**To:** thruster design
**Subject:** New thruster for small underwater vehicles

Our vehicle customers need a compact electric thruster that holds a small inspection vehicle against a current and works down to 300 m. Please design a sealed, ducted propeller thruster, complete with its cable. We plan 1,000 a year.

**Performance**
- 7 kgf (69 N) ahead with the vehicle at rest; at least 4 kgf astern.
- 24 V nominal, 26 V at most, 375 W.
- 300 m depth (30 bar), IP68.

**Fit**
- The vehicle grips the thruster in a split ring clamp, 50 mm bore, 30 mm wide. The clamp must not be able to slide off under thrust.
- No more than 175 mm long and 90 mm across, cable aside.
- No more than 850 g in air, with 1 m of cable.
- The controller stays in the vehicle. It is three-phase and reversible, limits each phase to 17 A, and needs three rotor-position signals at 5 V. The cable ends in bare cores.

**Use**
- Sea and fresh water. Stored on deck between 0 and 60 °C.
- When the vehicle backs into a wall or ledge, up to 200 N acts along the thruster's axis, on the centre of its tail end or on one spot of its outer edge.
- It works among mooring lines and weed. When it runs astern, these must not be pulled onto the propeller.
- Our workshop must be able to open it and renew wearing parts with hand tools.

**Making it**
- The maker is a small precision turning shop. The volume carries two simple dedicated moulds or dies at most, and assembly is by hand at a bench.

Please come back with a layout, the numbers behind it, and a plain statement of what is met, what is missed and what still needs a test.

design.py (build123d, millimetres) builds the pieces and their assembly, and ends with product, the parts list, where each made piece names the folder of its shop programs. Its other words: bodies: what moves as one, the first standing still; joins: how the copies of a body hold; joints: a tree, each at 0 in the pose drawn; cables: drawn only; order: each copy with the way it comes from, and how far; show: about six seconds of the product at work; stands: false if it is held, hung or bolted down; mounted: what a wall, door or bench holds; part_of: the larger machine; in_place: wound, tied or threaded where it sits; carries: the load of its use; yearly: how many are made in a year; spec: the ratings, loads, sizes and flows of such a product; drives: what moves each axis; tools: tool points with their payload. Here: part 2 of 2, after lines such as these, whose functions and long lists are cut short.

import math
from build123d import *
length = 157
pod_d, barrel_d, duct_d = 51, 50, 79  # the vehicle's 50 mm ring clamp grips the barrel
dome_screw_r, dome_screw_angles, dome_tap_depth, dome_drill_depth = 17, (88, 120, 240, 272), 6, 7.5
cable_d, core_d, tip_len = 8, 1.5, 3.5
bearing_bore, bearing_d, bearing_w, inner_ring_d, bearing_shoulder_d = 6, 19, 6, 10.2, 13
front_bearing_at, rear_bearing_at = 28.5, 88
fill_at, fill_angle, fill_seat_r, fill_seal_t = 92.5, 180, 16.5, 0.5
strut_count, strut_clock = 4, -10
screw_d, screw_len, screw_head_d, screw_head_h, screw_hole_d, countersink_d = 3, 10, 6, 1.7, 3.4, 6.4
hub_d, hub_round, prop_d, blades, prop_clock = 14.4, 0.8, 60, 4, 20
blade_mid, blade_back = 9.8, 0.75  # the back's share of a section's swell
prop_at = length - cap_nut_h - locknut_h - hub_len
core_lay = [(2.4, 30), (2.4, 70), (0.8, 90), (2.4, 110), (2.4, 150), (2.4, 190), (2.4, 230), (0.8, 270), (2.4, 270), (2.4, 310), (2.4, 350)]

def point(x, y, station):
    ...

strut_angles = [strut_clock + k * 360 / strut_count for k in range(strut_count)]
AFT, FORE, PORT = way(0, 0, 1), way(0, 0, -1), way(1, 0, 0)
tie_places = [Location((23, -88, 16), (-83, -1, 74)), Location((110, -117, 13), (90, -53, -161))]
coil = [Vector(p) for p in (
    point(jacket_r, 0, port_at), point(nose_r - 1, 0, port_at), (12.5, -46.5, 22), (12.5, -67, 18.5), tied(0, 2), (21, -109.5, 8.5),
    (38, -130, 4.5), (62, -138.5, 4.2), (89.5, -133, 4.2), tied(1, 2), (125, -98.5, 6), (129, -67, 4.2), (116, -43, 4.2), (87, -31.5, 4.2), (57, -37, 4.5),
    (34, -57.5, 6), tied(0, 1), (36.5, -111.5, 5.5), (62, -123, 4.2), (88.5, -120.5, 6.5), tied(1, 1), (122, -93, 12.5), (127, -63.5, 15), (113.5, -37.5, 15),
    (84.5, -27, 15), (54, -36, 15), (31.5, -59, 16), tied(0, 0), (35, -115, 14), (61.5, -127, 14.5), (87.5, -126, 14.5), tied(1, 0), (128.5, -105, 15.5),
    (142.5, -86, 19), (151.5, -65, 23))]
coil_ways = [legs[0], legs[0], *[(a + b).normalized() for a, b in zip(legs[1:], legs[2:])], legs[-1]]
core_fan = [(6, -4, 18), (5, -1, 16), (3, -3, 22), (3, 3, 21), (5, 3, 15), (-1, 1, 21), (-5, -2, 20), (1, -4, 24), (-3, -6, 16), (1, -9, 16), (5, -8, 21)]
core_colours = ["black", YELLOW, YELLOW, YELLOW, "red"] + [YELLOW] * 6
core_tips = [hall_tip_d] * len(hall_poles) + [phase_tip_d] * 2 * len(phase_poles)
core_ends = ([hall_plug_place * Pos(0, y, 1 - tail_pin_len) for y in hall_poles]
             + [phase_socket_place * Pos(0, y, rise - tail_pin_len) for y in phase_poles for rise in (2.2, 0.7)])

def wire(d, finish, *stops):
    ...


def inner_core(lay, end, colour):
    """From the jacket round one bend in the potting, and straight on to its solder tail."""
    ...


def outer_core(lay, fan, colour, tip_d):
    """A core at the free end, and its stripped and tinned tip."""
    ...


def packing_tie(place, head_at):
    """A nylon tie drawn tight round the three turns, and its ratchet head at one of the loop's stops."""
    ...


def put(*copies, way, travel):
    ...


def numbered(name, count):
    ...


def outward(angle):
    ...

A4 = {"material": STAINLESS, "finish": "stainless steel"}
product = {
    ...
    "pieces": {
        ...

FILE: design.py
        "Shaft O-ring": {"bought": "ORING 4.5x1", "material": "rubber NBR"},
        "Dome O-ring": {"bought": "ORING 40x1.5", "material": "rubber NBR"},
        "Housing O-ring": {"bought": "ORING 44x1.5", "material": "rubber NBR"},
        "Fill screw": {"bought": "ISO4762 M2.5x4", **A4},
        "Fill seal": {"bought": "sealing washer 2.5 x 4.8 x 0.5", "material": "PA6", "finish": "white plastic", "grams": 0.01},
        "Dome screw": {"bought": "ISO4762 M2.5x10", **A4},
        "Plate screw": {"bought": "ISO7380 M2.5x6", **A4},
        "Board screw": {"bought": "ISO7045 M2x6", **A4},
        "Dome dowel": {"bought": "ISO2338 2.5x8", **A4},
        "Duct screw": {"bought": "countersunk socket screw DIN 7991 M3x10 A4", **A4, "grams": 0.6,
                       "threads": [{"male": True, "d": screw_d, "pitch": 0.5, "from": [0, 0, -screw_head_h], "to": [0, 0, -screw_len]}]},
        "Drive pin": {"bought": "ISO2338 2x10", **A4},
        "Thrust washer": {"bought": "ISO7089 M5", **A4},
        "Locknut": {"bought": "ISO10511 M4", **A4},
        "Cap nut": {"bought": "DIN1587 M4", **A4},
        "Phase socket": {"bought": "three-pole motor socket, solid 2 mm gold contacts, 25 A, solder tails", "material": "PA6", "finish": "yellow plastic", "grams": 2},
        "Hall socket": {"bought": "keyed board socket, five poles at 2 mm", "material": "PA6", "finish": "black plastic", "grams": 0.3},
        "Hall plug": {"bought": "shrouded keyed plug, five solid pins at 2 mm, solder tails for 0.34 mm2", "material": "PA6", "finish": "white plastic", "grams": 0.9},
        "Potting": {"bought": "flexible polyurethane potting resin for underwater cables, oil resistant", "material": "resin", "finish": "black plastic", "grams": 6},
    },
    "bodies": {
        "pod": ["Motor barrel-1"],
        "rotor": ["Shaft-1", "Rotor-1", *numbered("Bearing inner ring", 3), "Shaft O-ring-1", "Shaft sleeve-1", "Thrust washer-1",
                  "Drive pin-1", "Propeller-1", "Locknut-1", "Cap nut-1"],
    },
    "joins": [
        ["Cable ferrule-1", "Potting-1", "glue"],
        ["Potting-1", "Nose dome-1", "glue"],
        ["Phase socket-1", "Potting-1", "glue"],
        ["Hall plug-1", "Potting-1", "glue"],
        ["Dome dowel-1", "Nose dome-1", "press"],
        ["Hall socket-1", "Hall board-1", "solder"],
        ["Rotor-1", "Shaft-1", "glue"],  # oil-proof retaining compound on 1,000 mm2 bears 40 N m
        *[[ring, "Shaft-1", "press"] for ring in numbered("Bearing inner ring", 3)],
        ["Lip seal-1", "Tail housing-1", "press"],
        *[[strut, "Strut collar-1", "press"] for strut in numbered("Strut", strut_count)],
        # These are screwed, not glued: like every screw but the fill screw, they have a removable, sealing thread locker
        ["Bulkhead ring-1", "Motor barrel-1", "glue"],
        ["Motor barrel-1", "Tail housing-1", "glue"],
        ["Strut collar-1", "Tail housing-1", "glue"],
        ["Cap nut-1", "Shaft-1", "glue"],
    ],
    # Turning the positive way drives the water aft.
    "joints": [{"name": "propeller", "type": "hinge", "on": "pod", "moves": "rotor", "at": point(0, 0, rear_bearing_at + bearing_w), "axis": FORE}],
    # Direct drive, 8,200 rpm at most: 375 W at 80% give 0.35 N m; 17 A at 340 rpm/V give 0.48, less 0.04 for seals and oil.
    "drives": [{"joint": "propeller", "by": ["Stator core-1", "Rotor-1"], "rated": 0.35, "peak": 0.44, "speed": 8200 * 6, "brake": False}],
    "tools": [{"on": "Propeller-1", "at": point(0, 0, prop_at + blade_mid), "payload_kg": 7}],  # 7 kgf of thrust along the shaft, not a weight
    "carries": [{"on": ["Propeller-1"], "newtons": 69, "way": FORE}],
    # Rail 1: 24 V (26 V at most), 17 A, from the vehicle's battery through its stop switch, a 20 A fuse and a reversible controller.
    #   That limits the phase current to 17 A, and cuts it when the Hall signals stand still for a second (a fouled propeller).
    #   Phases U, V and W: two yellow cores of 0.75 mm2 each, to the phase socket and the stator's pins.
    # Rail 2: 5 V, 20 mA, from that controller: the red and the black core, of 0.34 mm2, to pins 1 and 5 of the Hall plug.
    #   The three Hall latches answer on three yellow cores of 0.34 mm2, pins 2 to 4. There is no brake.
    "cables": [
        wire(cable_d, "glossy black plastic", *zip(coil, coil_ways)),
        *[inner_core(*core) for core in zip(core_lay, core_ends, core_colours)],  # cut longer to be soldered above the pocket, and folded into it
        *[part for core in zip(core_lay, core_fan, core_colours, core_tips) for part in outer_core(*core)],
        *[part for k, place in enumerate(tie_places) for part in packing_tie(place, k)],
    ],
    "order": [
        {"put": ["Nose dome-1"]},
        put("Dome dowel-1", way=AFT, travel=10),
        # The cable goes in with its ferrule crimped on. A jig on spigot and dowel holds it and the soldered connectors for the pour.
        put("Cable ferrule-1", way=PORT, travel=20),
        put("Phase socket-1", "Hall plug-1", way=AFT, travel=10),
        {"put": ["Potting-1"], "in_place": "poured"},
        put("Spring seat-1", way=AFT, travel=30),
        put("Compensator spring-1", way=AFT, travel=30),
        # A gauge screw through the vent draws the piston in against its spring, so that the diaphragm lies in its recess by itself.
        put("Piston-1", way=AFT, travel=30),
        put("Diaphragm-1", way=AFT, travel=30),
        put(*numbered("Dome O-ring", 2), way=AFT, travel=20),
        put("Bulkhead ring-1", way=AFT, travel=20),
        put(*numbered("Dome screw", len(dome_screw_angles)), way=AFT, travel=30),
        {"group": "sensor", "steps": [{"put": ["Hall board-1"]}, put("Hall socket-1", way=FORE, travel=10)]},
        put("@sensor", way=AFT, travel=25),
        put(*numbered("Board screw", 2), way=AFT, travel=25),
        put("Bearing spring-1", way=AFT, travel=25),
        put("Housing O-ring-1", "Housing O-ring-2", way=AFT, travel=25),
        put("Stator core-1", "Stator winding-1", way=AFT, travel=25),
        put("Motor barrel-1", way=AFT, travel=60),
        put("Stator spring-1", way=AFT, travel=10),
        put("Housing O-ring-3", "Housing O-ring-4", way=AFT, travel=25),
        {"group": "spindle", "steps": [
            {"put": ["Shaft-1"]},
            put("Rotor-1", way=FORE, travel=60),
            put("Bearing inner ring-1", "Bearing outer ring-1", way=FORE, travel=12),
            put("Bearing plate-1", way=AFT, travel=70),
            put("Bearing inner ring-2", "Bearing outer ring-2", way=AFT, travel=70),
            put("Bearing inner ring-3", "Bearing outer ring-3", way=AFT, travel=65),
            put("Shaft O-ring-1", way=AFT, travel=40),
            put("Shaft sleeve-1", way=AFT, travel=60),
            put("Tail housing-1", way=AFT, travel=95),
            put(*numbered("Plate screw", 3), way=FORE, travel=30)]},
        put("@spindle", way=AFT, travel=60),
        put("Lip seal-1", way=AFT, travel=55),
        # The pod is filled in a vacuum jar from a syringe outside it, so that the oil side is never the lower one.
        # The gauge screw comes out once the fill screw is shut; it also draws oil in to top up.
        put("Fill seal-1", way=outward(fill_angle), travel=10),
        put("Fill screw-1", way=outward(fill_angle), travel=15),
        {"group": "collar", "steps": [
            {"put": ["Strut collar-1"]},
            *[put(copy, way=outward(a), travel=15) for copy, a in zip(numbered("Strut", strut_count), strut_angles)]]},
        put("@collar", way=AFT, travel=55),
        put("Thrust washer-1", way=AFT, travel=30),
        put("Drive pin-1", way=outward(prop_clock), travel=15),
        put("Propeller-1", way=AFT, travel=30),
        put("Locknut-1", way=AFT, travel=12),
        put("Cap nut-1", way=AFT, travel=10),
        put("Duct-1", way=AFT, travel=50),
        *[put(copy, way=outward(a), travel=15) for copy, a in zip(numbered("Duct screw", strut_count), strut_angles)],
    ],
    "show": [{"move": {"propeller": 180}, "seconds": 1.2}, {"move": {"propeller": 1620}, "seconds": 2.8, "steady": True}, {"move": {"propeller": 900}, "seconds": 2}],
    "spec": {"size": [length, duct_d, duct_d], "grams": 850, "volts": 24, "watts": 375, "ip": 68, "loads": [{"joint": "propeller", "newton_metres": 0.44}]},
}
